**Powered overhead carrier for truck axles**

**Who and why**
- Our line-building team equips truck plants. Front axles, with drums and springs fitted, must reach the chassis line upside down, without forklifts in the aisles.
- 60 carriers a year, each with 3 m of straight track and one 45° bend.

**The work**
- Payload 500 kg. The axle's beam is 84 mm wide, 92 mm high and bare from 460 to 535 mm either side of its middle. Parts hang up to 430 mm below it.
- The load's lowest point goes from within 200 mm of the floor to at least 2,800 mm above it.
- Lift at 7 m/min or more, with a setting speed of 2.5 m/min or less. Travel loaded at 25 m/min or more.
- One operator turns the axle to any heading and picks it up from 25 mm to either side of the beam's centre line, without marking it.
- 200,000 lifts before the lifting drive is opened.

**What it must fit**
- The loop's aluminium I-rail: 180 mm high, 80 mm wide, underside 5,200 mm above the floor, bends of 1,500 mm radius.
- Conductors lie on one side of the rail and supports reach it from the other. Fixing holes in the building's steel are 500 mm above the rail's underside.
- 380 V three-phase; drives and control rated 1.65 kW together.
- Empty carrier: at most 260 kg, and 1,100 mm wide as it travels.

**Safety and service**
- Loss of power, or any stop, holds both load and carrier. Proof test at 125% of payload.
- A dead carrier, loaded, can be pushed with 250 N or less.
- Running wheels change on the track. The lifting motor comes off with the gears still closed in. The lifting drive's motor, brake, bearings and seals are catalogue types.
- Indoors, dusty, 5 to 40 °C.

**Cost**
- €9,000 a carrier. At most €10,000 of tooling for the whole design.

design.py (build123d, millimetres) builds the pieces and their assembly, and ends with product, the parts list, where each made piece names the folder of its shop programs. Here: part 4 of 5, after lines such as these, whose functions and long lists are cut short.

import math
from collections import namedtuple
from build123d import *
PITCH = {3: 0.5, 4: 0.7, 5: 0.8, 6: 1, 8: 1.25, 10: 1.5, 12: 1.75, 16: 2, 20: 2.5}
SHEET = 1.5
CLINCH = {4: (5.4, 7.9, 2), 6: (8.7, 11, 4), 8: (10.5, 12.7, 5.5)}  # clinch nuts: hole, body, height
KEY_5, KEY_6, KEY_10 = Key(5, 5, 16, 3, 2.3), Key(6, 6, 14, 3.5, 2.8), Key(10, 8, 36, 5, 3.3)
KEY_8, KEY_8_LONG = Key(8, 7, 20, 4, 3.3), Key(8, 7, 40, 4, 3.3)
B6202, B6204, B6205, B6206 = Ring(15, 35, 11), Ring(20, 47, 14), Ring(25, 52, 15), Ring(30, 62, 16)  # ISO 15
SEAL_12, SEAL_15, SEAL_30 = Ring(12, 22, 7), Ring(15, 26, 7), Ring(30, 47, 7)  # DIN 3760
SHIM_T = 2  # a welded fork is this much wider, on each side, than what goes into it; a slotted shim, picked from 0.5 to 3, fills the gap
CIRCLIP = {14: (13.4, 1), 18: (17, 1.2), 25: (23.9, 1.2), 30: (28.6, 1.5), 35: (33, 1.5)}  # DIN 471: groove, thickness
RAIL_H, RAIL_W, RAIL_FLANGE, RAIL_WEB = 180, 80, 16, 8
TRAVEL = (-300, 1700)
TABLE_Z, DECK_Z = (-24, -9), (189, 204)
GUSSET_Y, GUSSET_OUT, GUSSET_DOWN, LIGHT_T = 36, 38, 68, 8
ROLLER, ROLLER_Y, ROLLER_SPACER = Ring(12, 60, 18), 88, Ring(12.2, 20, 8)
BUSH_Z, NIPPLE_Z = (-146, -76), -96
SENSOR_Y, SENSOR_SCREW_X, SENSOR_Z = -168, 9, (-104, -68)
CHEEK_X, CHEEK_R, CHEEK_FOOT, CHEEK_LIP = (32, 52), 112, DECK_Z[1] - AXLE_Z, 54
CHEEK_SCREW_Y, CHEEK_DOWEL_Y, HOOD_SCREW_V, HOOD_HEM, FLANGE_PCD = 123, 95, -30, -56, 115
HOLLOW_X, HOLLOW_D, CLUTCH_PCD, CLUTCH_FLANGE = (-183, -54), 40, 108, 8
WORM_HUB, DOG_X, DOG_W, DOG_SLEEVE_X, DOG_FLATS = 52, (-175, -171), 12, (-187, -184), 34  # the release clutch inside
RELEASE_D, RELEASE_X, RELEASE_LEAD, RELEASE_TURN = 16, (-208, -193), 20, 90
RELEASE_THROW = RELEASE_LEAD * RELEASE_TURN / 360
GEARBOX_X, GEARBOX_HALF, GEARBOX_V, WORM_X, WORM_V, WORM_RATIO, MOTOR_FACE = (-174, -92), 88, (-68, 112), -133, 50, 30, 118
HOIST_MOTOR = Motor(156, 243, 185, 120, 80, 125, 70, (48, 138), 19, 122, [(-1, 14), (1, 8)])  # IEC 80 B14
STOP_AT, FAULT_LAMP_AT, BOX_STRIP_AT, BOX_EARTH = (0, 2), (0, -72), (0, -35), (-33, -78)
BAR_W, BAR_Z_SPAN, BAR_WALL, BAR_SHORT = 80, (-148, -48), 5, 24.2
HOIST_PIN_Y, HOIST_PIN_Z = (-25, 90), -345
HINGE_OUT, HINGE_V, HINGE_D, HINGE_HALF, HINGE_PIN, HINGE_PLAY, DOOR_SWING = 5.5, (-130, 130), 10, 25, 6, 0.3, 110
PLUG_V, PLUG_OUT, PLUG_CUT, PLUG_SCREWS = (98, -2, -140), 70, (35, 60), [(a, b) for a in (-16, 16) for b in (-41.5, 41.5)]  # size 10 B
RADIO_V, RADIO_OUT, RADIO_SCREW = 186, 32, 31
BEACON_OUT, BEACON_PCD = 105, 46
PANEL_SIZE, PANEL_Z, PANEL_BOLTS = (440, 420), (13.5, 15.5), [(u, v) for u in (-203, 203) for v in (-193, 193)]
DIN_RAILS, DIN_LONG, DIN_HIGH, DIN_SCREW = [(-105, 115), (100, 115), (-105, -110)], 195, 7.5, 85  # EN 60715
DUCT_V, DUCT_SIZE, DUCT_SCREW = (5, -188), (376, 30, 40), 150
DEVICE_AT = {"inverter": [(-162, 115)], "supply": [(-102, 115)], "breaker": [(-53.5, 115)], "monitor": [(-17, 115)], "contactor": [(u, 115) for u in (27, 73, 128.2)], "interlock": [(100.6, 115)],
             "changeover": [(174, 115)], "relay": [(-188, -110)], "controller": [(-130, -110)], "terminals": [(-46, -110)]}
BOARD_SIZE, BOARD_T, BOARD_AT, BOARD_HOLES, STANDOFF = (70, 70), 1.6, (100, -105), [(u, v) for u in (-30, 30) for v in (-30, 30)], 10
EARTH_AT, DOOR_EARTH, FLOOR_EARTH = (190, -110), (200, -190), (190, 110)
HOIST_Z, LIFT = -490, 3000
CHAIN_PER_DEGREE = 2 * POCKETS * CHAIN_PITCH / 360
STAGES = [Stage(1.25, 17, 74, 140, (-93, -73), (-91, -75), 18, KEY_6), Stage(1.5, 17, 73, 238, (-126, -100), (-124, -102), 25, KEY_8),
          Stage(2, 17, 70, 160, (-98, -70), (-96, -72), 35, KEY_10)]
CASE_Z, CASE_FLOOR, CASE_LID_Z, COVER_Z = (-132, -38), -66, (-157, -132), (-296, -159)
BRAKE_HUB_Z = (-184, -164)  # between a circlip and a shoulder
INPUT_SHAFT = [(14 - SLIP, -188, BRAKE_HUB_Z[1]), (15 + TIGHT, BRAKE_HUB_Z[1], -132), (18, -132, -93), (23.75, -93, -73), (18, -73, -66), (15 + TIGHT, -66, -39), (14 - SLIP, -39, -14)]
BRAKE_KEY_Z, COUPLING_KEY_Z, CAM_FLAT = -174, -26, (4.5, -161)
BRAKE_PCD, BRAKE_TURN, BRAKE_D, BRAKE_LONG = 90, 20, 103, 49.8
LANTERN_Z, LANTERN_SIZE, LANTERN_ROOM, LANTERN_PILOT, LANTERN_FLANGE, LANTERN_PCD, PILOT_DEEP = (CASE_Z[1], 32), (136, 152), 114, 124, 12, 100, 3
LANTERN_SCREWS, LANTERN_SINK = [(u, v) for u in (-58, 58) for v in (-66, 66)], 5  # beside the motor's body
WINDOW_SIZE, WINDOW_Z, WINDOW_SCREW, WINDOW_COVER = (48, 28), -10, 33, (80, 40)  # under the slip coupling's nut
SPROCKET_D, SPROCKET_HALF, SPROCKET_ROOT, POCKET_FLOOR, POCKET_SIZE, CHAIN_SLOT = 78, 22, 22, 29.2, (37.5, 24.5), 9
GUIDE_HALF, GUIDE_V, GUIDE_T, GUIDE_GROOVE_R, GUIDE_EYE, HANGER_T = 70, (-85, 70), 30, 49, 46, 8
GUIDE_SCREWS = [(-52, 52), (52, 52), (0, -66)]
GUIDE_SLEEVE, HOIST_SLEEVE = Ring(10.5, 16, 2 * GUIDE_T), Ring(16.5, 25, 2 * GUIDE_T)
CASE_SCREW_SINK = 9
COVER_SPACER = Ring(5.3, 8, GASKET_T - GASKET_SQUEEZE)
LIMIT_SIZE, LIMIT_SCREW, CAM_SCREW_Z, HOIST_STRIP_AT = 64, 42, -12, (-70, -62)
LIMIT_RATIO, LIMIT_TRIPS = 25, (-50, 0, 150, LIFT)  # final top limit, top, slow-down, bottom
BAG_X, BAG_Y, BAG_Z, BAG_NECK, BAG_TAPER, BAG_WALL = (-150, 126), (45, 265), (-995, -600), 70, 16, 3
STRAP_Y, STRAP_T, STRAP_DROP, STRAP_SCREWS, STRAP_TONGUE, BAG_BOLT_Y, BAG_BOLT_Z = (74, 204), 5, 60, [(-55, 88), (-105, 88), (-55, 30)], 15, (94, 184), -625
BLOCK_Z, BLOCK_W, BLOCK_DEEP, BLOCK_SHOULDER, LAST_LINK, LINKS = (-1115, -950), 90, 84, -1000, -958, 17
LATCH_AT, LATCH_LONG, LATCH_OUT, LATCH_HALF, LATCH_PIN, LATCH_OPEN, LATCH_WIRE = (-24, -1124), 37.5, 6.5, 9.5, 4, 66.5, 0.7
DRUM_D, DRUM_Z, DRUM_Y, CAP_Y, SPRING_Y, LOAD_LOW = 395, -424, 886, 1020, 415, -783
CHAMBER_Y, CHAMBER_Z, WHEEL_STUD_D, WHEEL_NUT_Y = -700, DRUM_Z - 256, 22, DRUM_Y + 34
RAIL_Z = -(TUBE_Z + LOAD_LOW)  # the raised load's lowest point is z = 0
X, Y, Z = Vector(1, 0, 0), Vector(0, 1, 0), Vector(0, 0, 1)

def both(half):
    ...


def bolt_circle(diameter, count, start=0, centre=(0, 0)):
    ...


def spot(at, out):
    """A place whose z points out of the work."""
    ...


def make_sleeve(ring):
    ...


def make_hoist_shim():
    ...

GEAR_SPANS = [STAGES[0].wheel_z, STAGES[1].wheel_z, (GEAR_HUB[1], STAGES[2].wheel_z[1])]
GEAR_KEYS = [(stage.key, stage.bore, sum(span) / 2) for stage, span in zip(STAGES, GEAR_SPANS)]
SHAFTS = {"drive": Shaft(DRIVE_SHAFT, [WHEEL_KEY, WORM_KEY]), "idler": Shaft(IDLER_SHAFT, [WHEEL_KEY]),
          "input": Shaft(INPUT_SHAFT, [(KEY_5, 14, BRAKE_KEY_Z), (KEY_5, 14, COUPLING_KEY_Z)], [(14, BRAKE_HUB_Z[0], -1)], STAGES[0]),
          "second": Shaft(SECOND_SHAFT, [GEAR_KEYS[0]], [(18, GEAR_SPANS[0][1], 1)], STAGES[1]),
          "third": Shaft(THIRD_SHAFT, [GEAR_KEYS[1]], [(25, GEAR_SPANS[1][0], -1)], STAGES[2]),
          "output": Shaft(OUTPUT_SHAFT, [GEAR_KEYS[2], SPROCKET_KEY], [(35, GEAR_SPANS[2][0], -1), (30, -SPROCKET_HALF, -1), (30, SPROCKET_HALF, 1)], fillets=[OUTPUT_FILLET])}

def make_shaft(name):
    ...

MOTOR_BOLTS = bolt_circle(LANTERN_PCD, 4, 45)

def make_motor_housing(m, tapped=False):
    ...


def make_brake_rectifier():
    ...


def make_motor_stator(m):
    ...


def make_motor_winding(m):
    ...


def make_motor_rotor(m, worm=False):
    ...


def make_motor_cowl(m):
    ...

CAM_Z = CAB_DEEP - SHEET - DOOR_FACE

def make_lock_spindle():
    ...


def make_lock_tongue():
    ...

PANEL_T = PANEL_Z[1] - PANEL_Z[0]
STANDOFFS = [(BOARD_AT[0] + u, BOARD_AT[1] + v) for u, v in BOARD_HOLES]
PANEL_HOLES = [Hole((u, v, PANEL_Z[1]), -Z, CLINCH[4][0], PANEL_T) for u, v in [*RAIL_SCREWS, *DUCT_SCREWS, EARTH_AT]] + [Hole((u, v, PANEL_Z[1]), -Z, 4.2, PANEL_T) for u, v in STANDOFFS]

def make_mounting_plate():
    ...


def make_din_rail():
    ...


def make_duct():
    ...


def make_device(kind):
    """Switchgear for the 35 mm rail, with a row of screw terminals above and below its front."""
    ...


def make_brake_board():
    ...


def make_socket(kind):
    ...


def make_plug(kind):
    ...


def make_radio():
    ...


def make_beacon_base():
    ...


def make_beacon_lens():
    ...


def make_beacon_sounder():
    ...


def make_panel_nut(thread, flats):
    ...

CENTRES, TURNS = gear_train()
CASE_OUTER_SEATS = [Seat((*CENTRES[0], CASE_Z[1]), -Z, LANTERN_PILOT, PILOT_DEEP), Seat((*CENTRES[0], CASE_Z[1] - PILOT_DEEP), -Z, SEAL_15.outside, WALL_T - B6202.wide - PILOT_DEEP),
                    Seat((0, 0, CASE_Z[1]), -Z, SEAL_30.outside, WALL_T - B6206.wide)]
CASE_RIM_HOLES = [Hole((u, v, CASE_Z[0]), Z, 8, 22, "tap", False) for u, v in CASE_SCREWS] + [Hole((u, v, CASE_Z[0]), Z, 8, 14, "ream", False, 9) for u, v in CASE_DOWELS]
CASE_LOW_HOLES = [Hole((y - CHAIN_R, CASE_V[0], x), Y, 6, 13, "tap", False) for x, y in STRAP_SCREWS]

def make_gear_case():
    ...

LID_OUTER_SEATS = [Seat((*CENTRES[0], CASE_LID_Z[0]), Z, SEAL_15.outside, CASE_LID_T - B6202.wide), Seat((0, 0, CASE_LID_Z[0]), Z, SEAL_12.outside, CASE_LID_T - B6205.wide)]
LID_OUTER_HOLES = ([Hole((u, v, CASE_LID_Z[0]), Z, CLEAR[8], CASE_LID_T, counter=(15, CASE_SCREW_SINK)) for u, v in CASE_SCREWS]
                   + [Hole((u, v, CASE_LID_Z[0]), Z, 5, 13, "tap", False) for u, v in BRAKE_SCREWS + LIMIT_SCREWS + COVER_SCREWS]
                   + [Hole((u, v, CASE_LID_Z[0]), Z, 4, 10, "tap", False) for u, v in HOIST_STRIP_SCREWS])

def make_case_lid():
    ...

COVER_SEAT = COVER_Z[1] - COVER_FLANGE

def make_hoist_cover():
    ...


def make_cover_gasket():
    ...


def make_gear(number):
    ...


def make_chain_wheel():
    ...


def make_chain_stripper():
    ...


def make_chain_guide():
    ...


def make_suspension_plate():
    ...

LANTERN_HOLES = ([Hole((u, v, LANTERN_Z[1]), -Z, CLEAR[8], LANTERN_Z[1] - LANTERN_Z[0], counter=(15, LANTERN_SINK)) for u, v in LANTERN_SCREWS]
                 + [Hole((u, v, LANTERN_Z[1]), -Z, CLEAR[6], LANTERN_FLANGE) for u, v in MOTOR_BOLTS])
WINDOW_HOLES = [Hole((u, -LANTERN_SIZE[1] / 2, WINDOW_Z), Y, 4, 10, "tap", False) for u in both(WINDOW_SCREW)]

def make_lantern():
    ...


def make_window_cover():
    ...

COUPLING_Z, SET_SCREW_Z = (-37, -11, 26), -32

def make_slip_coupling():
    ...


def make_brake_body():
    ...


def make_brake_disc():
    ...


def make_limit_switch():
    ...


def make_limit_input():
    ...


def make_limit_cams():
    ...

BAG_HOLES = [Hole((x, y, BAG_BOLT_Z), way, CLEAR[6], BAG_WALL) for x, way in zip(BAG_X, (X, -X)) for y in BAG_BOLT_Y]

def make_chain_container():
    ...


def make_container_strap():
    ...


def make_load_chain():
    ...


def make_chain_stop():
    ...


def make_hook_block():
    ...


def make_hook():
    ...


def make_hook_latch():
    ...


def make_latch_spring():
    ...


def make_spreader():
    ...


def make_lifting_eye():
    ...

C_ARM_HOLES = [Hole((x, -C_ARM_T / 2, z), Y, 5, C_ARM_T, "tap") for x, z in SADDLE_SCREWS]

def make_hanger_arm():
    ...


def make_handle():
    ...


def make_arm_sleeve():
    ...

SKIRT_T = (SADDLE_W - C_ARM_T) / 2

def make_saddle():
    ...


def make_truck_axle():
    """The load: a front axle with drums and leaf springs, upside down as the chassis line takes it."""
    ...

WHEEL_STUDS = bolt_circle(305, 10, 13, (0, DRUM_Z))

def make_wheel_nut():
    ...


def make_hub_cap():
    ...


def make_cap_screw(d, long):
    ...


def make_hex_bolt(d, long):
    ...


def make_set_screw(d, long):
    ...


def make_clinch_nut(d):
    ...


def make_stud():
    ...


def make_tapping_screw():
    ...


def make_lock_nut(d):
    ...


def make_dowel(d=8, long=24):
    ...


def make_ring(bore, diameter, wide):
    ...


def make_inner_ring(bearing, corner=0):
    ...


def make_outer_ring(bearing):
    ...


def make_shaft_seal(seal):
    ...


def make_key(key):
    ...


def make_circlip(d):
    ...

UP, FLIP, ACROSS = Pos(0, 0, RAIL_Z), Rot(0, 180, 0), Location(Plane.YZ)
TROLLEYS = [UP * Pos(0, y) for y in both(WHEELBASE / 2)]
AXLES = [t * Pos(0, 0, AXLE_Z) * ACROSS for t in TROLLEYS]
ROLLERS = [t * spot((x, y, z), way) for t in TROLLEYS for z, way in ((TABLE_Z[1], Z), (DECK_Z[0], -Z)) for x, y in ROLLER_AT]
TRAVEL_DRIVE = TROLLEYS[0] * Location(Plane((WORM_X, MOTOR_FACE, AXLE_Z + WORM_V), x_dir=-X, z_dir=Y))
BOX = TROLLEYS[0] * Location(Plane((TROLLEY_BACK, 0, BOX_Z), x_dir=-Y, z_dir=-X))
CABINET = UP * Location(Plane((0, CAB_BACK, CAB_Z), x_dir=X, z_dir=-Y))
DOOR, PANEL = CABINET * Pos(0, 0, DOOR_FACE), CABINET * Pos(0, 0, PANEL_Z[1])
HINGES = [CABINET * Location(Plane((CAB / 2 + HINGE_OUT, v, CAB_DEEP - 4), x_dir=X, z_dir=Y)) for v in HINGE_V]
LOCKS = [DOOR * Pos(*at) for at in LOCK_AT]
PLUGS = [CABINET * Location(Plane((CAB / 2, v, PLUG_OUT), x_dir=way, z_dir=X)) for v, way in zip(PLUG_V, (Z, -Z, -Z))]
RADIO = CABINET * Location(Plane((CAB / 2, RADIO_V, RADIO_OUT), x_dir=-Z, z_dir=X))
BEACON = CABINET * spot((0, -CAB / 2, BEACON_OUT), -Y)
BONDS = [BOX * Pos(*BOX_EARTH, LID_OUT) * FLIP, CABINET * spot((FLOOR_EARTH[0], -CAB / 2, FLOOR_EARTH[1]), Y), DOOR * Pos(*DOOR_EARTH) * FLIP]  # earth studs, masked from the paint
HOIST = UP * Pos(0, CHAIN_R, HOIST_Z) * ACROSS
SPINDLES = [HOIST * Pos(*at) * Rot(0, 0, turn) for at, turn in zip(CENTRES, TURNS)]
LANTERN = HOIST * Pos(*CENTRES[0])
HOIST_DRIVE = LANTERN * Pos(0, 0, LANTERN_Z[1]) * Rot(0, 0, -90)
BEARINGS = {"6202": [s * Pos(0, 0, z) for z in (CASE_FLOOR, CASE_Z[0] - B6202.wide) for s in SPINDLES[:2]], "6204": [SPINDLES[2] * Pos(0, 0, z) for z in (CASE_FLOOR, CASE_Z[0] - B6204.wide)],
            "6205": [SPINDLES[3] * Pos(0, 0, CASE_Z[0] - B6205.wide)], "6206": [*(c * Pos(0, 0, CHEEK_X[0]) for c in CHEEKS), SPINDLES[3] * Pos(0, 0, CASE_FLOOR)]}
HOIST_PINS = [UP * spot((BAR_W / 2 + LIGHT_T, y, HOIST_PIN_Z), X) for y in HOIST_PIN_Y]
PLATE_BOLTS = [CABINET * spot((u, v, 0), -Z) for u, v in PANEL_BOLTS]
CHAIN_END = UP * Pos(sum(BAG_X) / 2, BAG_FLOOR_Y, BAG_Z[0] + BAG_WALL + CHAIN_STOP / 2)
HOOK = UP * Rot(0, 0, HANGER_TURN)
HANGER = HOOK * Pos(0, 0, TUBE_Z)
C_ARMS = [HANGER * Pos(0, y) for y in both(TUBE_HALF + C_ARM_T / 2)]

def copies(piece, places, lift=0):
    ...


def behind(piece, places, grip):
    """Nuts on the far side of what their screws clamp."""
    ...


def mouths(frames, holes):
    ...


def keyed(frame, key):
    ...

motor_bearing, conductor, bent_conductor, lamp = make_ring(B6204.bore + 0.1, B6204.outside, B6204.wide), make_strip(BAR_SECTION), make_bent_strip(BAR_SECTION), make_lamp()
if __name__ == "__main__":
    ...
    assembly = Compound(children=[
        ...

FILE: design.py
        *copies(make_lock_spindle(), LOCKS),  # Lock spindle
        *behind(make_panel_nut(20, 26), LOCKS, SHEET),  # Lock nut
        *copies(make_lock_tongue(), LOCKS),  # Lock tongue
        *behind(make_cap_screw(6, 10), LOCKS, 3 - CAM_Z),  # Tongue screw
        CABINET * make_mounting_plate(),  # Mounting plate-1
        *copies(make_hex_bolt(8, 30), PLATE_BOLTS),  # Plate bolt
        *behind(make_ring(8.4, 16, PANEL_Z[0] - SHEET), PLATE_BOLTS, SHEET),  # Plate spacer
        *behind(make_lock_nut(8), PLATE_BOLTS, PANEL_Z[1]),  # Plate nut
        *copies(make_din_rail(), [PANEL * Pos(*at) for at in DIN_RAILS]),  # Device rail
        *copies(make_duct(), [PANEL * Pos(0, v) for v in DUCT_V]),  # Wiring duct
        *copies(make_ring(4.3, 12, 1), [PANEL * Pos(*EARTH_AT), BOX * Pos(*BOX_EARTH, SHEET), *(bond * Pos(0, 0, SHEET) for bond in BONDS)]),  # Earth lug
        BOX * Pos(*BOX_EARTH, SHEET + 1) * make_cap_screw(4, 8),  # Earth screw-1
        *copies(make_stud(), BONDS),  # Bond stud
        *copies(make_lock_nut(4), BONDS, SHEET + 1),  # Bond nut
        *behind(make_clinch_nut(4), mouths([CABINET], PANEL_HOLES[:11]), PANEL_T),  # Clinch nut
        *copies(make_cap_screw(4, 6), mouths([CABINET], PANEL_HOLES[:11]), 1),  # Panel screw
        PANEL * Pos(*DEVICE_AT["inverter"][0]) * make_device("inverter"),  # Inverter-1
        PANEL * Pos(*DEVICE_AT["supply"][0]) * make_device("supply"),  # Power supply-1
        PANEL * Pos(*DEVICE_AT["breaker"][0]) * make_device("breaker"),  # Breaker-1
        *copies(make_device("contactor"), [PANEL * Pos(*at) for at in DEVICE_AT["contactor"]]),  # Contactor
        PANEL * Pos(*DEVICE_AT["interlock"][0]) * make_device("interlock"),  # Reversing interlock-1
        PANEL * Pos(*DEVICE_AT["changeover"][0]) * make_device("changeover"),  # Speed contactor-1
        PANEL * Pos(*DEVICE_AT["monitor"][0]) * make_device("monitor"),  # Phase monitor-1
        PANEL * Pos(*DEVICE_AT["relay"][0]) * make_device("relay"),  # Safety relay-1
        PANEL * Pos(*DEVICE_AT["controller"][0]) * make_device("controller"),  # Controller-1
        PANEL * Pos(*DEVICE_AT["terminals"][0]) * make_device("terminals"),  # Terminal row-1
        *copies(make_ring(3, 4.2, STANDOFF), [PANEL * Pos(*at) for at in STANDOFFS], -PANEL_T),  # Standoff
        PANEL * Pos(*BOARD_AT, STANDOFF - PANEL_T) * make_brake_board(),  # Brake board-1
        *copies(make_cap_screw(3, 8), [PANEL * Pos(*at) for at in STANDOFFS], STANDOFF - PANEL_T + BOARD_T),  # Board screw
        PLUGS[0] * make_socket("hoist"),  # Socket-1
        PLUGS[1] * make_socket("control"),  # Control socket-1
        PLUGS[2] * make_socket("supply"),  # Supply socket-1
        PLUGS[0] * make_plug("hoist"),  # Plug-1
        PLUGS[1] * make_plug("control"),  # Control plug-1
        PLUGS[2] * make_plug("supply"),  # Supply plug-1
        *copies(make_tapping_screw(), [plug * Pos(*at) for plug in PLUGS for at in PLUG_SCREWS], 4),  # Socket screw
        RADIO * make_radio(),  # Radio receiver-1
        *copies(make_tapping_screw(), [RADIO * Pos(0, v) for v in both(RADIO_SCREW)], 4),  # Radio screw
        BEACON * make_beacon_base(),  # Beacon base-1
        BEACON * make_beacon_lens(),  # Beacon lens-1
        BEACON * make_beacon_sounder(),  # Beacon sounder-1
        *behind(make_cap_screw(4, 10), [BEACON * Pos(*at) for at in bolt_circle(BEACON_PCD, 4, 45)], SHEET),  # Beacon screw
        HOIST * make_gear_case(),  # Gear case-1
        HOIST * make_case_lid(),  # Case lid-1
        *copies(make_dowel(), mouths([HOIST], CASE_RIM_HOLES[4:]), -14),  # Case dowel
        *copies(make_cap_screw(8, 35), mouths([HOIST], LID_OUTER_HOLES[:4]), -CASE_SCREW_SINK),  # Case screw
        SPINDLES[0] * make_shaft("input"),  # Input shaft-1
        SPINDLES[1] * make_shaft("second"),  # Second shaft-1
        SPINDLES[2] * make_shaft("third"),  # Third shaft-1
        SPINDLES[3] * make_shaft("output"),  # Output shaft-1
        SPINDLES[1] * make_gear(0),  # First gear-1
        SPINDLES[2] * make_gear(1),  # Second gear-1
        SPINDLES[3] * make_gear(2),  # Output gear-1
        *copies(make_key(KEY_5), [keyed(SPINDLES[0], key) for key in SHAFTS["input"].keys]),  # Key 5x16
        keyed(SPINDLES[1], GEAR_KEYS[0]) * make_key(KEY_6),  # Key 6x14-1
        keyed(SPINDLES[2], GEAR_KEYS[1]) * make_key(KEY_8),  # Key 8x20-1
        SPINDLES[0] * Pos(0, 0, BRAKE_HUB_Z[0]) * FLIP * make_circlip(14),  # Circlip 14-1
        SPINDLES[1] * Pos(0, 0, GEAR_SPANS[0][1]) * make_circlip(18),  # Circlip 18-1
        SPINDLES[2] * Pos(0, 0, GEAR_SPANS[1][0]) * FLIP * make_circlip(25),  # Circlip 25-1
        SPINDLES[3] * Pos(0, 0, GEAR_SPANS[2][0]) * FLIP * make_circlip(35),  # Circlip 35-1
        *copies(make_circlip(30), [HOIST * FLIP, HOIST], SPROCKET_HALF),  # Circlip 30
        *copies(make_inner_ring(B6202), BEARINGS["6202"]),  # Inner ring 6202
        *copies(make_outer_ring(B6202), BEARINGS["6202"]),  # Outer ring 6202
        *copies(make_inner_ring(B6204), BEARINGS["6204"]),  # Inner ring 6204
        *copies(make_outer_ring(B6204), BEARINGS["6204"]),  # Outer ring 6204
        *copies(make_inner_ring(B6205), BEARINGS["6205"]),  # Inner ring 6205
        *copies(make_outer_ring(B6205), BEARINGS["6205"]),  # Outer ring 6205
        *copies(make_shaft_seal(SEAL_15), [HOIST * spot(seat.at, seat.way) for seat in (CASE_OUTER_SEATS[1], LID_OUTER_SEATS[0])]),  # Shaft seal 15
        HOIST * spot(*CASE_OUTER_SEATS[2][:2]) * make_shaft_seal(SEAL_30),  # Shaft seal 30-1
        HOIST * spot(*LID_OUTER_SEATS[1][:2]) * make_shaft_seal(SEAL_12),  # Shaft seal 12-1
        LANTERN * make_lantern(),  # Motor lantern-1
        LANTERN * Location(Plane((0, -LANTERN_SIZE[1] / 2, WINDOW_Z), x_dir=X, z_dir=-Y)) * make_window_cover(),  # Window cover-1
        *copies(make_cap_screw(4, 10), mouths([LANTERN], WINDOW_HOLES), SHEET),  # Window screw

        SPINDLES[0] * make_slip_coupling(),  # Slip coupling-1
        SPINDLES[0] * spot((-INPUT_SHAFT[-1][0] / 2 - 10, 0, SET_SCREW_Z), -X) * make_set_screw(5, 10),  # Coupling screw-1
        HOIST_DRIVE * make_motor_housing(HOIST_MOTOR, tapped=True),  # Hoist motor housing-1
        HOIST_DRIVE * make_motor_stator(HOIST_MOTOR),  # Hoist stator-1
        HOIST_DRIVE * make_motor_winding(HOIST_MOTOR),  # Hoist winding-1
        SPINDLES[0] * Pos(0, 0, LANTERN_Z[1]) * make_motor_rotor(HOIST_MOTOR),  # Hoist rotor-1
        *[HOIST_DRIVE * Pos(0, 0, z) * motor_bearing for z in (8, HOIST_MOTOR.barrel - 18)],  # Hoist motor bearing
        HOIST_DRIVE * make_motor_cowl(HOIST_MOTOR),  # Hoist fan cowl-1
        HOIST_DRIVE * make_brake_rectifier(),  # Brake rectifier-1
        *copies(make_cap_screw(8, 80), mouths([LANTERN], LANTERN_HOLES[:4]), -LANTERN_SINK),  # Lantern screw
        *behind(make_cap_screw(6, 25), mouths([LANTERN], LANTERN_HOLES[4:]), LANTERN_FLANGE),  # Motor bolt
        HOIST * Pos(*CENTRES[0], CASE_LID_Z[0]) * make_brake_body(),  # Hoist brake-1
        SPINDLES[0] * Pos(0, 0, CASE_LID_Z[0]) * make_brake_disc(),  # Brake disc-1
        *copies(make_cap_screw(5, 60), mouths([HOIST], LID_OUTER_HOLES[4:7]), BRAKE_LONG),  # Brake screw
        HOIST * Pos(0, 0, CASE_LID_Z[0]) * make_limit_switch(),  # Limit switch-1
        HOIST * Pos(0, 0, CASE_LID_Z[0]) * make_limit_input(),  # Limit input-1
        HOIST * Pos(0, 0, CASE_LID_Z[0]) * make_limit_cams(),  # Limit cams-1
        HOIST * spot((CAM_FLAT[0] + 6, 0, CASE_LID_Z[0] + CAM_SCREW_Z), X) * make_set_screw(4, 6),  # Cam screw-1
        *copies(make_cap_screw(5, 16), mouths([HOIST], LID_OUTER_HOLES[7:9]), 6),  # Limit screw
        HOIST * make_cover_gasket(),  # Cover gasket-1
        *copies(make_ring(*COVER_SPACER), mouths([HOIST], LID_OUTER_HOLES[9:13])),  # Cover spacer
        HOIST * make_hoist_cover(),  # Hoist cover-1
        *copies(make_cap_screw(5, 16), mouths([HOIST], LID_OUTER_HOLES[9:13]), CASE_LID_Z[0] - COVER_SEAT),  # Cover screw
        HOIST * make_chain_wheel(),  # Chain wheel-1
        HOIST * make_chain_stripper(),  # Chain stripper-1
        *copies(make_chain_guide(), [HOIST * FLIP, HOIST]),  # Chain guide
        *copies(make_sleeve(GUIDE_SLEEVE), [HOIST * Pos(*at) for at in GUIDE_SCREWS], -GUIDE_T),  # Guide sleeve
        *copies(make_suspension_plate(), [HOIST * Pos(0, 0, z) for z in (CASE_Z[1], GUIDE_T)]),  # Suspension plate
        *copies(make_cap_screw(10, 100), [HOIST * Pos(*at) for at in GUIDE_SCREWS], GUIDE_T + HANGER_T),  # Guide screw
        *behind(make_sleeve(HOIST_SLEEVE), HOIST_PINS, LIGHT_T + SHIM_T + HANGER_T),  # Hoist sleeve
        *copies(make_hoist_shim(), [UP * Location(Plane((s * BAR_W / 2, sum(HOIST_PIN_Y) / 2, HOIST_PIN_Z), x_dir=Y, z_dir=-s * X)) for s in (-1, 1)]),  # Hoist shim
        *copies(make_hex_bolt(16, 120), HOIST_PINS),  # Hoist bolt
        *behind(make_lock_nut(16), HOIST_PINS, BAR_W + 2 * LIGHT_T),  # Hoist nut
        UP * make_container_strap(),  # Container strap-1
        *copies(make_cap_screw(6, 16), mouths([HOIST], CASE_LOW_HOLES), STRAP_T),  # Strap screw
        UP * make_chain_container(),  # Chain container-1
        *copies(make_ring(6.4, 18, 1.6), mouths([UP], BAG_HOLES)),  # Container washer
        *copies(make_cap_screw(6, 16), mouths([UP], BAG_HOLES), 1.6),  # Container screw
        *behind(make_clinch_nut(6), mouths([UP], BAG_HOLES), BAG_WALL + STRAP_T),  # Container nut
        UP * make_load_chain(),  # Load chain-1
        CHAIN_END * make_chain_stop(),  # Chain stop-1
        UP * make_hook_block(),  # Hook block-1
        HOOK * make_hook(),  # Hook-1
        HOOK * make_hook_latch(),  # Hook latch-1
        HOOK * make_latch_spring(),  # Latch spring-1
        HOOK * spot((-10, *LATCH_AT), X) * make_dowel(LATCH_PIN, 20),  # Latch pin-1
        HANGER * make_spreader(),  # Spreader-1
        HANGER * make_lifting_eye(),  # Lifting eye-1
        *copies(make_hanger_arm(), C_ARMS),  # Hanger arm
        *copies(make_handle(), C_ARMS),  # Handle
        *copies(make_arm_sleeve(), C_ARMS),  # Arm sleeve
        *copies(make_saddle(), C_ARMS),  # Saddle
        *copies(make_cap_screw(5, 16), mouths(C_ARMS, C_ARM_HOLES), SKIRT_T),  # Saddle screw
        HANGER * make_truck_axle(),  # Truck axle-1
        *copies(make_hub_cap(), [HANGER * Location(Plane((0, s * CAP_Y, DRUM_Z), x_dir=-Z, z_dir=s * Y)) for s in (-1, 1)]),  # Hub cap
        *copies(make_wheel_nut(), [HANGER * spot((x, -WHEEL_NUT_Y, z), -Y) for x, z in WHEEL_STUDS[3::5]]),  # Wheel nut
    ])

    # ------------------------------------------------------------ pieces

    def made(material, finish, *names):
        return {name: {"folder": name.lower().replace(" ", "_"), "material": material, "finish": finish} for name in names}

    def unit(sold_as, *parts, **more):
        """The parts of one bought unit: name, material, finish, grams and, if it has them, threads."""
        return {part[0]: {"bought": sold_as, **dict(zip(("material", "finish", "grams", "threads"), part[1:])), **more} for part in parts}

    def threads(d, span, places=((0, 0),), male=False, pitch=None):
        return [{"male": male, "d": d, "pitch": pitch or PITCH[d], "from": [*at, span[0]], "to": [*at, span[1]]} for at in places]

    ORANGE, WHITE, BLUE, GREY, BLACK = "#dc4a34 paint", "#ececee paint", "#2c5488 paint", "#4a4e50 paint", "black plastic"
    S355, S235, DC01, AL, STEEL = "structural steel S355", "mild steel S235", "steel DC01", "aluminium 6061-T6", "steel"
    # Screws and bolts in tapped metal are set with thread locker; through bolts and studs have lock nuts.
    SCREWS = {"ISO4017 M10x25": ["Rail bolt"], "ISO7089 M10": ["Rail washer"], "ISO4762 M5x30": ["Clip screw", "Collector screw"], "ISO7089 M8": ["Buffer washer"], "ISO4017 M12x35": ["Bracket bolt"],
              "ISO4017 M12x40": ["Pin bolt"], "ISO10642 M5x16": ["Pad screw"], "ISO4017 M12x60": ["Roller bolt"], "ISO7040 M12": ["Roller nut"], "ISO2338 8x24": ["Cheek dowel", "Case dowel", "Bracket dowel"],
              "ISO4762 M8x30": ["Cheek screw"], "ISO4762 M5x10": ["Hood screw", "Cable clip screw"], "ISO4762 M8x25": ["Flange screw", "Buffer screw"], "ISO4762 M5x55": ["Reader screw"], "ISO4762 M5x25": ["Sensor screw"],
              "ISO4762 M6x10": ["Box screw", "Tongue screw"], "TAPPING 3.5x9.5": ["Box lid screw", "Socket screw", "Radio screw"], "ISO4762 M4x12": ["Strip screw", "Holder screw"], "ISO4762 M20x130": ["Lug bolt"],
              "ISO7040 M20": ["Lug nut"], "ISO4017 M8x20": ["Yoke bolt"], "ISO7040 M8": ["Plate nut"], "ISO4017 M8x30": ["Plate bolt"], "ISO4762 M4x6": ["Panel screw"],
              "STANDOFF M3x10": ["Standoff"], "ISO4762 M3x8": ["Board screw"], "ISO4762 M4x8": ["Earth screw"], "ISO4762 M8x35": ["Case screw"], "ISO4762 M8x80": ["Lantern screw"],
              "ISO4762 M5x60": ["Brake screw"], "ISO4762 M5x16": ["Limit screw", "Cover screw", "Saddle screw"], "ISO4762 M10x100": ["Guide screw"], "ISO4017 M16x120": ["Hoist bolt"],
              "ISO7040 M16": ["Hoist nut"], "ISO4762 M6x16": ["Strap screw", "Container screw", "Clutch screw"], "CLINCH M6": ["Container nut"], "ISO4762 M4x10": ["Window screw", "Beacon screw"],
              "ISO4017 M12x25": ["Splice bolt"], "ISO7089 M12": ["Splice washer"], "ISO4026 M5x10": ["Coupling screw"], "ISO4026 M4x6": ["Cam screw"], "ISO10511 M4": ["Bond nut", "Stay nut"], "STUD M4x10": ["Bond stud", "Stay stud"],
              "CLINCH M4": ["Clinch nut"], "ISO4762 M6x25": ["Motor bolt"], "ISO2338 6x50": ["Hinge pin"], "ISO2338 4x20": ["Latch pin"]}
    PANEL_THREAD = threads(22, (0, -14), male=True, pitch=1.5)
    pieces = {
        **made("aluminium 6063-T6", "#deded8 anodised", "Rail", "Rail bend"),
        **made(S235, WHITE, "Track bracket", "Bracket foot", "Bend foot", "Splice plate"),
        **made(S355, ORANGE, "Roller plate", "Side plate", "Back plate", "Column", "Gusset", "Deck", "Buffer plate", "Load bar", "Swivel boss", "Cross arm", "Arm lug", "Frame cheek",
               "Spreader", "Lifting eye", "Hanger arm", "Handle"),
        **made(S235, ORANGE, "Arm cap", "Yoke"),
        **made(AL, ORANGE, "Wheel cheek", "Lower bracket"),
        **made(DC01, ORANGE, "Wheel hood"),
        **made(DC01, WHITE, "Trolley box", "Box side", "Box lid", "Cabinet", "Cabinet floor", "Cabinet roof", "Door"),
        **made(AL, "aluminium", "Wheel hub", "Gear case", "Case lid", "Motor lantern"),
        **made("alloy steel 42CrMo4", STEEL, "Swivel pin", "Drive shaft", "Idler shaft", "Output shaft"),
        **made("case-hardening steel 16MnCr5", STEEL, "Input shaft", "Second shaft", "Third shaft", "First gear", "Second gear", "Output gear", "Chain wheel"),
        **made("steel C45", "blackened steel", "Bearing cup", "Wheel spacer"),
        **made("free-cutting steel 11SMnPb30", "zinc steel", "Roller spacer", "Lug sleeve", "Guide sleeve", "Hoist sleeve"),
        **made(S355, "zinc steel", "Suspension plate"),
        **made(S235, "zinc steel", "Container strap"),
        **made("wear steel 450 HB", STEEL, "Chain stripper"),
        **made("galvanised steel DX51D", "zinc steel", "Mounting plate", "Window cover", "Bracket shim", "Hoist shim", "Yoke shim"),
        **made("aluminium 5052-H32", "#e2e25c paint", "Number plate"),
        **made("acetal (POM)", BLACK, "Keeper pad", "Chain guide", "Saddle"),
        **made("TPU", "#a8663c plastic", "Buffer"),
        **made("PA12", "#10866c plastic", "Arm sleeve"),
        **made("aluminium A356", BLUE, "Hoist cover"),
        **made("HDPE", BLACK, "Chain container"),
        **made("foam", "black rubber", "Cover gasket", "Box gasket"),
        **made("FR4", "green plastic", "Brake board"),
        **{name: {"bought": size, **({"finish": "blackened steel"} if size.startswith("ISO4762") else {})} for size, names in SCREWS.items() for name in names},
        **unit("hanger clip for six conductor bars and a code strip", ("Bar clip", "PA6", BLACK, 30)),
        **unit("insulated conductor bar 690 V 100 A, 3 m", ("Conductor bar", "copper in PVC", "#d2d4cc plastic", 900)),
        **unit("insulated earth bar 100 A, 3 m", ("Earth bar", "copper in PVC", "#3f8a4a plastic", 900)),
        **unit("insulated conductor bar 690 V 100 A, bend", ("Conductor bend", "copper in PVC", "#d2d4cc plastic", 430)),
        **unit("insulated earth bar 100 A, bend", ("Earth bend", "copper in PVC", "#3f8a4a plastic", 430)),
        **unit("position code strip, 3 m", ("Code strip", "PVC", "#1e2a24 plastic", 900)),
        **unit("position code strip, bend", ("Code bend", "PVC", "#1e2a24 plastic", 430)),
        **unit("axial ball bearing, bore 35, outside 62, 18 high", ("Thrust bearing race", "bearing steel 100Cr6", STEEL, 139), ("Thrust bearing washer", "bearing steel 100Cr6", STEEL, 81)),
        **unit("polyurethane guide roller 60 x 16 on a ball bearing, bore 12", ("Roller inner ring", "bearing steel 100Cr6", STEEL, 28), ("Guide roller", "polyurethane", BLACK, 90)),
        **unit("press-on polyurethane tyre 200 x 50 x 150 on a steel band, 900 kg", ("Tyre", "polyurethane", "#6b4423 plastic", 1400)),
        **unit("worm gearbox 30:1 with dog clutch, release lever with detent, and IEC 71 brake motor 380 V 0.37 kW 1370 rpm, brake 24 V 4 N m",
               ("Travel gearbox", "aluminium", GREY, 3900, threads(8, (-CHEEK_X[1], -CHEEK_X[1] - 17), bolt_circle(FLANGE_PCD, 4, 45)) + threads(6, (GEARBOX_X[0], GEARBOX_X[0] + 10), bolt_circle(CLUTCH_PCD, 6))),
               ("Worm wheel", "bronze", "bronze", 850), ("Hollow shaft", STEEL, STEEL, 800), ("Dog sleeve", STEEL, STEEL, 120),
               ("Clutch cover", "aluminium", GREY, 340, threads(RELEASE_D, RELEASE_X, pitch=RELEASE_LEAD)),
               ("Release lever", STEEL, GREY, 270, threads(RELEASE_D, (RELEASE_X[0], DOG_SLEEVE_X[0]), male=True, pitch=RELEASE_LEAD)),
               ("Travel motor housing", "aluminium", GREY, 1700), ("Travel stator", STEEL, STEEL, 2300), ("Travel winding", "copper", "copper", 1000),
               ("Travel rotor", STEEL, STEEL, 2300), ("Travel motor bearing", STEEL, STEEL, 105), ("Travel brake", STEEL, "zinc steel", 900), ("Travel fan cowl", STEEL, GREY, 400)),
        **unit("IEC 80 B14 pole-changing hoist motor 380 V 1.16/0.29 kW 2800/700 rpm, with thermal switch and brake rectifier",
               ("Hoist motor housing", "aluminium", "aluminium", 2300, threads(6, (0, 15), MOTOR_BOLTS)), ("Hoist stator", STEEL, STEEL, 4200), ("Hoist winding", "copper", "copper", 1500),
               ("Hoist rotor", STEEL, STEEL, 2900), ("Hoist motor bearing", STEEL, STEEL, 105), ("Hoist fan cowl", STEEL, BLUE, 400), ("Brake rectifier", "PA6", BLACK, 40)),
        **unit("six-pole double current collector with sprung carbon shoes, 690 V 25 A", ("Collector", "PA6", BLACK, 450)),
        **unit("optical position reader 24 V", ("Position reader", "aluminium", WHITE, 420)),
        **unit("ultrasonic distance sensor 24 V", ("Sensor base", "PBT", BLACK, 70, threads(5, (TABLE_Z[0], TABLE_Z[0] - 12), [(x, 0) for x in both(SENSOR_SCREW_X)])), ("Sensor head", "PBT", "#2a9478 plastic", 50)),
        **unit("two-deck terminal strip, 2 x 12 poles, 500 V 24 A", ("Terminal strip", "PA6", "grey plastic", 110)),
        **unit("fuse holder and isolator, 3 poles, with fuses 10 x 38 gG 500 V 12 A", ("Fuse holder", "PA6", "white plastic", 160)),
        **unit("emergency stop button 22 mm, 40 mm head, twist release, 2 NC", ("Stop button", "PA6", "#a02430 plastic", 56, PANEL_THREAD)),
        **unit("signal lamp 22 mm, LED, 24 V, red", ("Fault lamp", "PC", "red plastic", 18, PANEL_THREAD)),
        **unit("signal lamp 22 mm, LED, 24 V, green", ("Ready lamp", "PC", "#2ee6b0 plastic", 18, PANEL_THREAD)),
        **unit("panel selector switch 22 mm, 2 positions, 24 V", ("Selector", "PA6", BLACK, 36, PANEL_THREAD)),
        **unit("lock nut M22 x 1.5", ("Panel nut", "PA6", "grey plastic", 2, threads(22, (0, 5), pitch=1.5))),
        **unit("cable gland M16 x 1.5, cable 4 to 10 mm", ("Gland", "PA6", "grey plastic", 8, threads(16, (0, -9), male=True, pitch=1.5))),
        **unit("lock nut M16 x 1.5", ("Gland nut", "PA6", "grey plastic", 1, threads(16, (0, 5), pitch=1.5))),
        **unit("rubber-lined P-clip, band 12, for two cables of 9", ("Cable clip", STEEL, "zinc steel", 7)),
        **unit("wrapped bronze bush with grease pockets 35 x 39 x 30", ("Swivel bush", "phosphor bronze", "bronze", 56)),
        **unit("straight cone nipple for grease, M6", ("Grease nipple", STEEL, "zinc steel", 3, threads(6, (0, -5.5), male=True))),
        **unit("self-adhesive foam door seal 12 x 6", ("Door seal", "foam", "black rubber", 20)),
        **unit("braided polyester cord 3 mm, 2 kN", ("Door stay", "polyester cord", "white plastic", 5)),
        **unit("drop-profile weld hinge, barrel 10, 50 long", ("Hinge pin half", S235, WHITE, 21), ("Hinge socket half", S235, WHITE, 14)),
        **unit("quarter-turn cabinet lock with detent, 8 mm square", ("Lock body", "zinc", "chrome", 30, threads(20, (0, -18), male=True, pitch=1.5)),
               ("Lock spindle", "zinc", "chrome", 16, threads(6, (CAM_Z - 2.8, CAM_Z + 9)))),
        **unit("lock nut M20 x 1.5", ("Lock nut", STEEL, "zinc steel", 10, threads(20, (0, 5), pitch=1.5))),
        **unit("tongue 36 for a quarter-turn lock", ("Lock tongue", STEEL, "zinc steel", 17)),
        **unit("spacer sleeve 8.4 x 16 x 12", ("Plate spacer", STEEL, "zinc steel", 13)),
        **unit("spacer sleeve 8.4 x 12 x 12", ("Buffer sleeve", STEEL, "zinc steel", 5)),
        **unit("spacer ring 5.3 x 8 x 2", ("Cover spacer", STEEL, "zinc steel", 0.4)),
        **unit("top-hat rail EN 60715 35 x 7.5, 195 long", ("Device rail", STEEL, "zinc steel", 70)),
        **unit("slotted wiring duct 30 x 40", ("Wiring duct", "PVC", "grey plastic", 60)),
        **unit("ring terminal M4", ("Earth lug", "copper", "zinc steel", 1)),
        **unit("self-clinching nut M8, for a hole of 10.5", ("Yoke nut", STEEL, "zinc steel", 4, threads(8, (-0.9, CLINCH[8][2])))),
        **unit("frequency inverter 380 V 0.4 kW 1.5 A with rail clip", ("Inverter", "ABS", "dark grey plastic", 1100)),
        **unit("power supply 380 V to 24 V 120 W with rail clip", ("Power supply", "aluminium", "aluminium", 650)),
        **unit("circuit breaker and isolator, 3 poles, 400 V C10, with rail clip", ("Breaker", "PA6", "white plastic", 370)),
        **unit("contactor 400 V 9 A, 3 poles, 1 NO and 1 NC auxiliary, coil 24 V, with rail clip", ("Contactor", "PA6", "grey plastic", 380)),
        **unit("mechanical interlock for a reversing pair, with rail clip", ("Reversing interlock", "PA6", BLACK, 40)),
        **unit("changeover contactor 400 V 9 A, main poles 2 NO and 2 NC, coil 24 V, with rail clip", ("Speed contactor", "PA6", "grey plastic", 420)),
        **unit("phase failure and sequence relay 380 V, with rail clip", ("Phase monitor", "PA6", "grey plastic", 80)),
        **unit("safety relay 24 V, two channels, with rail clip", ("Safety relay", "PA6", "yellow plastic", 200)),
        **unit("programmable controller 24 V with rail clip", ("Controller", "ABS", "dark grey plastic", 420)),
        **unit("three-deck terminal block, 3 x 14 poles, 2.5 mm2, 500 V 24 A, with rail clip", ("Terminal row", "PA6", "grey plastic", 280)),
        **unit("heavy-duty connector 10 B, bulkhead socket with latch clip, 10 female contacts and earth, code A, 500 V 16 A", ("Socket", "aluminium", "#8c8890 paint", 190)),
        **unit("heavy-duty connector 10 B, bulkhead socket with latch clip, 18 female contacts, code B, for 24 V", ("Control socket", "aluminium", "#8c8890 paint", 190)),
        **unit("heavy-duty connector 10 B, bulkhead socket with latch clip, 3 male contacts and earth, code C, 500 V 16 A", ("Supply socket", "aluminium", "#8c8890 paint", 190)),
        **unit("heavy-duty connector 10 B, plug with side entry M25, 10 male contacts and earth, code A, 500 V 16 A", ("Plug", "aluminium", "#8c8890 paint", 220)),
        **unit("heavy-duty connector 10 B, plug with side entry M20, 18 male contacts, code B, for 24 V", ("Control plug", "aluminium", "#8c8890 paint", 220)),
        **unit("heavy-duty connector 10 B, plug with side entry M20, 3 finger-safe female contacts and earth, code C, 500 V 16 A", ("Supply plug", "aluminium", "#8c8890 paint", 220)),
        **unit("radio control receiver 24 V with two safety stop contacts", ("Radio receiver", "ABS", "white plastic", 180)),
        **unit("signal tower 24 V, red light and sounder", ("Beacon base", "PC", BLACK, 180, threads(4, (0, 10), bolt_circle(BEACON_PCD, 4, 45))), ("Beacon lens", "PC", "#b01840 plastic", 25),
               ("Beacon sounder", "PC", BLACK, 70)),
        **unit("friction slip clutch with jaw coupling, bores 14 and 19, set to 3.3 N m",
               ("Slip coupling", STEEL, STEEL, 650, [{"male": False, "d": 5, "pitch": PITCH[5], "from": [-18, 0, SET_SCREW_Z], "to": [-7, 0, SET_SCREW_Z]}])),
        **unit("spring-applied brake 8 N m, coil 180 V 25 W, bore 14, 103 x 49.8, flange", ("Hoist brake", STEEL, "zinc steel", 1750), ("Brake disc", "aluminium with linings", "black paint", 144)),
        **unit("planetary geared cam limit switch 25:1, 4 contacts and pulse output, 24 V", ("Limit switch", "PA6", "blue plastic", 220), ("Limit cams", "PA6", "white plastic", 32),
               ("Limit input", "aluminium", "aluminium", 16, [{"male": False, "d": 4, "pitch": PITCH[4], "from": [11, 0, CAM_SCREW_Z], "to": [6, 0, CAM_SCREW_Z]}])),
        **unit("large washer ISO 7093 M6", ("Container washer", STEEL, "zinc steel", 3)),
        **unit("hoist link chain EN 818-7 T 7 x 22, 4 m, 1500 kg", ("Load chain", STEEL, "#b0a484 paint", 410)),
        **unit("end stop for hoist chain 7 x 22", ("Chain stop", "ductile iron", "blackened steel", 300)),
        **unit("swivel hook block 1000 kg for chain 7 x 22, with thrust bearing", ("Hook block", "aluminium", "#d98f2b paint", 2000), ("Hook", "alloy steel 42CrMo4", "blackened steel", 1000)),
        **unit("pivoted safety latch for the hook", ("Hook latch", STEEL, "blackened steel", 13)),
        **unit("torsion spring for the safety latch, wire 0.7, 5 coils, wound up 30 degrees as fitted", ("Latch spring", "spring steel", STEEL, 0.5), flexible=True),
        **unit("truck front axle with brake drums and leaf springs", ("Truck axle", STEEL, "#1c1c1e paint"), ("Hub cap", "aluminium", "aluminium"), ("Wheel nut", STEEL, "zinc steel"), prop=True),
    }
    for number, grams in (("6202", 45), ("6204", 106), ("6205", 128), ("6206", 200)):
        pieces |= unit(f"deep groove ball bearing {number}-2RS", (f"Inner ring {number}", "bearing steel 100Cr6", STEEL, round(0.3 * grams)), (f"Outer ring {number}", "bearing steel 100Cr6", STEEL, round(0.7 * grams)))
    for key in (KEY_5, KEY_6, KEY_8, KEY_8_LONG, KEY_10):
        pieces |= unit(f"parallel key DIN6885 A {key.wide} x {key.high} x {key.long}, steel C45", (f"Key {key.wide}x{key.long}", "steel C45", STEEL))
    for d, (_, thick) in CIRCLIP.items():
        pieces |= unit(f"shaft circlip DIN 471 {d} x {thick}", (f"Circlip {d}", "spring steel", "blackened steel"), flexible=True)
    for seal in (SEAL_12, SEAL_15, SEAL_30):
        pieces |= unit(f"rotary shaft seal {seal.bore} x {seal.outside} x {seal.wide}, type A, nbr", (f"Shaft seal {seal.bore}", "rubber NBR", "black rubber"))

    # ------------------------------------------------------------ bodies and joins

    def of(piece, count=1, batch=0):
        """The copies of one batch: of("Gusset", 2, 1) are the second trolley's two."""
        return [f"{piece}-{batch * count + k + 1}" for k in range(count)]

    def kit(counts, batch=0):
        return [copy for piece, count in counts.items() for copy in of(piece, count, batch)]

    def ones(*names):
        return [f"{name}-1" for name in names]

    def rings(number, k):
        return [f"Inner ring {number}-{k}", f"Outer ring {number}-{k}"]

    def bond(k):
        return [f"Bond stud-{k}", f"Earth lug-{k + 2}", f"Bond nut-{k}"]

    def joined(how, host, *guests):
        return [[guest, host, how] for guest in guests]

    TROLLEY = {"Roller plate": 1, "Side plate": 2, "Back plate": 1, "Column": 1, "Gusset": 2, "Deck": 1, "Buffer plate": 1, "Buffer": 1, "Buffer sleeve": 2, "Buffer washer": 2, "Buffer screw": 2, "Lower bracket": 1, "Bracket bolt": 4,
               "Bracket dowel": 2, "Bracket shim": 2, "Bearing cup": 1, "Thrust bearing race": 1, "Swivel pin": 1, "Pin bolt": 1, "Keeper pad": 1, "Pad screw": 2, "Roller spacer": 8, "Roller inner ring": 8, "Roller bolt": 8,
               "Roller nut": 8, "Wheel cheek": 2, "Cheek dowel": 4, "Cheek screw": 4, "Wheel hood": 1, "Hood screw": 4, "Outer ring 6206": 2}
    WHEEL = {"Wheel hub": 1, "Tyre": 1, "Wheel spacer": 1, "Key 10x36": 1, "Inner ring 6206": 2}
    GEARMOTOR = ones("Travel gearbox", "Travel motor housing", "Travel stator", "Travel winding", "Travel brake", "Travel fan cowl", "Clutch cover") + of("Travel motor bearing", 2)
    HOIST_STATOR = ones("Hoist motor housing", "Hoist stator", "Hoist winding", "Hoist fan cowl", "Brake rectifier") + of("Hoist motor bearing", 2)
    TOWER, LOAD = ones("Beacon base", "Beacon lens", "Beacon sounder"), ["Truck axle-1", *of("Hub cap", 2), *of("Wheel nut", 2)]
    ON_RAILS = [ones("Phase monitor", "Breaker", "Power supply", "Inverter"), [*of("Contactor", 2), "Reversing interlock-1", "Contactor-3", "Speed contactor-1"], ones("Terminal row", "Controller", "Safety relay")]
    SOCKETS, HOODS = ones("Socket", "Control socket", "Supply socket"), ones("Plug", "Control plug", "Supply plug")
    STRAIGHT_BARS, BENT_BARS = of("Conductor bar", 5) + ones("Earth bar", "Code strip"), of("Conductor bend", 5) + ones("Earth bend", "Code bend")
    bodies = {
        "track": ["Rail-1"],
        "drive trolley": kit(TROLLEY) + GEARMOTOR + ones("Box gasket", "Fuse holder", "Collector", "Position reader", "Sensor base", "Sensor head", "Trolley box", "Box lid", "Terminal strip", "Stop button", "Fault lamp")
        + kit({"Flange screw": 4, "Clutch screw": 6, "Collector screw": 2, "Reader screw": 2, "Sensor screw": 2, "Box screw": 4, "Box lid screw": 4, "Strip screw": 2, "Panel nut": 2, "Gland": 7, "Gland nut": 7,
               "Box side": 2, "Holder screw": 2})
        + ["Earth lug-2", "Earth screw-1", *bond(1)],
        "idler trolley": kit(TROLLEY, 1),
        "drive wheel": kit(WHEEL) + ones("Drive shaft", "Key 8x40", "Hollow shaft"),
        "worm wheel": ["Worm wheel-1"],
        "dog sleeve": ["Dog sleeve-1"],
        "release": ["Release lever-1"],
        "idler wheel": kit(WHEEL, 1) + ["Idler shaft-1"],
        "travel rotor": ["Travel rotor-1"],
        **{f"roller {k}": [f"Guide roller-{k}"] for k in range(1, 17)},
        "frame": ones("Load bar", "Yoke", "Cabinet", "Cabinet floor", "Cabinet roof", "Mounting plate", "Earth lug", "Brake board", "Radio receiver", "Gear case", "Case lid", "Motor lantern", "Hoist brake", "Limit switch",
                      "Cover gasket", "Hoist cover", "Chain stripper", "Container strap", "Chain container", "Chain stop", "Outer ring 6205", "Shaft seal 30", "Shaft seal 12", "Window cover")
        + kit({"Swivel boss": 2, "Swivel bush": 4, "Thrust bearing washer": 2, "Grease nipple": 2, "Cross arm": 2, "Arm cap": 2, "Arm lug": 4, "Lug sleeve": 2, "Lug bolt": 2, "Lug nut": 2,
               "Frame cheek": 2, "Yoke bolt": 4, "Yoke shim": 2, "Yoke nut": 4, "Hinge pin half": 2, "Hinge pin": 2, "Plate bolt": 4, "Plate spacer": 4, "Plate nut": 4, "Device rail": 3, "Wiring duct": 2, "Panel screw": 11,
               "Standoff": 4, "Board screw": 4, "Window screw": 2, "Socket screw": 12, "Radio screw": 2, "Beacon screw": 4, "Case dowel": 2, "Case screw": 4, "Outer ring 6202": 4,
               "Outer ring 6204": 2, "Shaft seal 15": 2, "Lantern screw": 4, "Motor bolt": 4, "Cover spacer": 4, "Clinch nut": 11, "Brake screw": 3, "Limit screw": 2, "Cover screw": 4, "Chain guide": 2, "Guide sleeve": 3, "Suspension plate": 2,
               "Guide screw": 3, "Hoist sleeve": 2, "Hoist bolt": 2, "Hoist nut": 2, "Hoist shim": 2, "Strap screw": 3, "Container washer": 4, "Container screw": 4, "Container nut": 4, "Cable clip": 2, "Cable clip screw": 2})
        + HOIST_STATOR + TOWER + SOCKETS + HOODS + sum(ON_RAILS, []) + of("Gland", 11)[7:] + of("Gland nut", 11)[7:]
        + ["Outer ring 6206-5", "Terminal strip-2", *of("Strip screw", 2, 1), *bond(2)] + ones("Stay stud", "Stay nut", "Door stay"),
        "door": ones("Door", "Door seal", "Number plate", "Ready lamp", "Selector") + of("Hinge socket half", 2) + of("Lock body", 2) + of("Lock nut", 2) + of("Panel nut", 2, 1) + bond(3) + ["Stay stud-2", "Stay nut-2"],
        **{f"lock {k + 1}": kit({"Lock spindle": 1, "Lock tongue": 1, "Tongue screw": 1}, k) for k in (0, 1)},
        "hoist rotor": ones("Input shaft", "Slip coupling", "Coupling screw", "Hoist rotor", "Brake disc", "Circlip 14") + of("Key 5x16", 2) + ["Inner ring 6202-1", "Inner ring 6202-3"],  # one body until the coupling slips
        "second shaft": ones("Second shaft", "First gear", "Key 6x14", "Circlip 18") + ["Inner ring 6202-2", "Inner ring 6202-4"],
        "third shaft": ones("Third shaft", "Second gear", "Key 8x20", "Circlip 25") + of("Inner ring 6204", 2),
        "chain wheel": ones("Output shaft", "Output gear", "Chain wheel", "Circlip 35", "Inner ring 6205", "Limit input", "Cam screw") + of("Circlip 30", 2) + ["Key 10x36-3", "Key 8x40-2", "Inner ring 6206-5"],
        "limit cams": ["Limit cams-1"],
        "hook latch": ["Hook latch-1"],
        "hook block": ones("Load chain", "Hook block"),
        "hanger": ones("Hook", "Latch pin", "Latch spring", "Spreader", "Lifting eye") + kit({"Hanger arm": 2, "Handle": 2, "Arm sleeve": 2, "Saddle": 2, "Saddle screw": 6}) + LOAD,
    }
    BRACKET_FEET = ["Splice plate-1", *of("Bracket foot", 2), "Splice plate-2", "Bend foot-1"]
    joins = [
        *[[foot, f"Track bracket-{k}", "weld"] for k, foot in enumerate(BRACKET_FEET, 1)],  # all welds are MAG fillets
        *[[bar, clip, "clamp"] for bars, clips in ((STRAIGHT_BARS, of("Bar clip", 5)), (BENT_BARS, ["Bar clip-6", "Bar clip-7"])) for bar in bars for clip in clips],
        *joined("weld", "Load bar-1", *kit({"Swivel boss": 2, "Cross arm": 2, "Frame cheek": 2})),
        *joined("weld", "Yoke-1", *of("Frame cheek", 2)),
        *joined("weld", "Cabinet-1", "Cabinet floor-1", "Cabinet roof-1", *of("Hinge pin half", 2)),
        *joined("weld", "Door-1", *of("Hinge socket half", 2)),
        *[[f"Hinge pin-{k}", f"Hinge pin half-{k}", "press"] for k in (1, 2)],  # the door's knuckles lie between the cabinet's, so it can't be lifted off
        *joined("press", "Cabinet-1", *of("Yoke nut", 4)),
        *joined("weld", "Trolley box-1", *of("Box side", 2)),
        ["Box gasket-1", "Box lid-1", "glue"],
        ["Latch pin-1", "Hook-1", "press"],
        *joined("glue", "Door-1", "Door seal-1", "Number plate-1"),
        *joined("press", "Mounting plate-1", *of("Standoff", 4), *of("Clinch nut", 11)),
        *[[stud, sheet, "press"] for stud, sheet in zip(of("Bond stud", 3) + of("Stay stud", 2), ones("Box lid", "Cabinet floor", "Door", "Cabinet roof", "Door"))],
        *[["Door stay-1", stud, "tie"] for stud in of("Stay stud", 2)],
        *[[device, f"Device rail-{k + 1}", "clamp"] for k, row in enumerate(ON_RAILS) for device in row],  # each clips on and off from the front; in the order they slide on
        *[[hood, socket, "clamp"] for hood, socket in zip(HOODS, SOCKETS)],
        *joined("press", "Gear case-1", *of("Case dowel", 2), "Shaft seal 15-1", "Shaft seal 30-1"),
        *joined("press", "Case lid-1", "Shaft seal 15-2", "Shaft seal 12-1"),
        *joined("press", "Input shaft-1", "Inner ring 6202-1", "Inner ring 6202-3"),
        *joined("press", "Second shaft-1", "Inner ring 6202-2", "Inner ring 6202-4"),
        *joined("press", "Third shaft-1", *of("Inner ring 6204", 2)),
        *joined("press", "Output shaft-1", "Inner ring 6206-5", "Inner ring 6205-1"),
        *joined("press", "Container strap-1", *of("Container nut", 4)),
        ["Cover gasket-1", "Hoist cover-1", "glue"],
        ["Chain stop-1", "Chain container-1", "rests"],  # bolted to the chain's last link, and lifted by it when all the chain is out
        ["Load chain-1", "Hook block-1", "linked"],
        ["Lifting eye-1", "Hook-1", "linked"],  # the eye turns with the hook, and may also rock in it
        *joined("weld", "Spreader-1", "Lifting eye-1", *of("Hanger arm", 2)),
    ]
    for k, shaft in enumerate(("Drive shaft-1", "Idler shaft-1")):
        n = k + 1
        joins += [*joined("weld", f"Roller plate-{n}", *kit({"Side plate": 2, "Column": 1, "Buffer plate": 1}, k)), *joined("weld", f"Back plate-{n}", *of("Side plate", 2, k)),
                  *joined("weld", f"Column-{n}", f"Deck-{n}", *of("Gusset", 2, k)), *joined("weld", f"Deck-{n}", *of("Gusset", 2, k)),
                  [f"Tyre-{n}", f"Wheel hub-{n}", "press"], *joined("press", f"Buffer-{n}", *of("Buffer sleeve", 2, k)), *joined("press", shaft, *of("Inner ring 6206", 2, k)),
                  *joined("press", f"Swivel boss-{n}", *of("Swivel bush", 2, k)), *joined("weld", f"Cross arm-{n}", f"Arm cap-{n}", *of("Arm lug", 2, k)),
                  [f"Handle-{n}", f"Hanger arm-{n}", "weld"], [f"Arm sleeve-{n}", f"Hanger arm-{n}", "glue"], ["Truck axle-1", f"Saddle-{n}", "rests"]]
    for k in range(4):
        joins += joined("press", f"Wheel cheek-{k + 1}", *of("Cheek dowel", 2, k)) + joined("press", f"Side plate-{k + 1}", f"Bracket dowel-{k + 1}")

    # ------------------------------------------------------------ joints

    def hinge(name, on, place, lift=0, **more):
        return {"name": name, "type": "hinge", "on": on, "moves": name, "at": (place * Pos(0, 0, lift)).position, "axis": place.z_axis.direction, **more}

    CHAIN_EXIT = HOIST_Z + GUIDE_V[0]
    CARS, RUNS = ("drive trolley", "idler trolley"), ("travel", "idler travel")
    joints = [
        *[{"name": run, "type": "slide", "on": "track", "moves": car, "at": (t * Pos(0, 0, RAIL_H)).position, "axis": Y, "range": TRAVEL} for run, car, t in zip(RUNS, CARS, TROLLEYS)],
        hinge("front swivel", "drive trolley", TROLLEYS[0], NIPPLE_Z, moves="frame", range=[-20, 20]),  # the bend turns it 12.3 degrees; the straight holds it at 0
        hinge("drive wheel", "drive trolley", AXLES[0]),
        hinge("idler wheel", "idler trolley", AXLES[1]),
        hinge("travel rotor", "drive trolley", TRAVEL_DRIVE),
        hinge("worm wheel", "drive trolley", AXLES[0], WORM_X),
        hinge("release", "drive trolley", AXLES[0], RELEASE_X[1], type="screw", axis=-X, pitch=RELEASE_LEAD, range=[0, RELEASE_TURN], holds_by=["Clutch cover-1", "Release lever-1"]),
        hinge("dog sleeve", "drive wheel", AXLES[0], DOG_X[0], type="slide", axis=-X, range=[0, RELEASE_THROW]),
        hinge("limit cams", "frame", HOIST, CASE_LID_Z[0] - LIMIT_SIZE / 2),
        *[hinge(f"roller {k + 1}", CARS[k // 8], place, ROLLER_SPACER.wide + ROLLER.wide / 2) for k, place in enumerate(ROLLERS)],
        *[hinge(name, "frame", place, CASE_FLOOR) for name, place in zip(("hoist rotor", "second shaft", "third shaft", "chain wheel"), SPINDLES)],
        {"name": "lift", "type": "cord", "on": "frame", "moves": "hook block", "at": [0, 0, RAIL_Z + CHAIN_EXIT], "axis": -Z, "range": [0, LIFT]},
        hinge("hook swivel", "hook block", UP, BLOCK_Z[0] + 12, moves="hanger"),
        hinge("hook latch", "hanger", HOOK * spot((0, *LATCH_AT), X), range=[0, LATCH_OPEN]),
        *[hinge(f"lock {k + 1}", "door", place, range=[0, 90], holds_by=[f"Lock body-{k + 1}", f"Lock spindle-{k + 1}"]) for k, place in enumerate(LOCKS)],
        hinge("door", "frame", HINGES[0], range=[0, DOOR_SWING], after={"lock 1": 90, "lock 2": 90}, holds_by="hand"),
    ]
    couples = [
        *[{"follows": wheel, "drive": RUNS[k], "friction": True, "between": [f"Tyre-{k + 1}", "Rail-1"]} for k, wheel in enumerate(("drive wheel", "idler wheel"))],
        {"follows": "worm wheel", "drive": "drive wheel", "ratio": 1, "between": ["Worm wheel-1", "Hollow shaft-1"], "unit": True},  # while the dogs are in
        {"follows": "travel rotor", "drive": "worm wheel", "ratio": WORM_RATIO, "between": ["Travel rotor-1", "Worm wheel-1"], "unit": True},
        {"follows": "dog sleeve", "drive": "release", "ratio": RELEASE_LEAD / 360, "between": ["Dog sleeve-1", "Release lever-1"], "unit": True},
        {"follows": "limit cams", "drive": "chain wheel", "ratio": 1 / LIMIT_RATIO, "between": ["Limit cams-1", "Limit input-1"], "unit": True},
        {"follows": "third shaft", "drive": "chain wheel", "ratio": -STAGES[2].wheel / STAGES[2].pinion, "between": ["Third shaft-1", "Output gear-1"]},
        {"follows": "second shaft", "drive": "third shaft", "ratio": -STAGES[1].wheel / STAGES[1].pinion, "between": ["Second shaft-1", "Second gear-1"]},
        {"follows": "hoist rotor", "drive": "second shaft", "ratio": -STAGES[0].wheel / STAGES[0].pinion, "between": ["Input shaft-1", "First gear-1"]},
        {"follows": "lift", "drive": "chain wheel", "ratio": CHAIN_PER_DEGREE, "drum": "Chain wheel-1"},
    ]
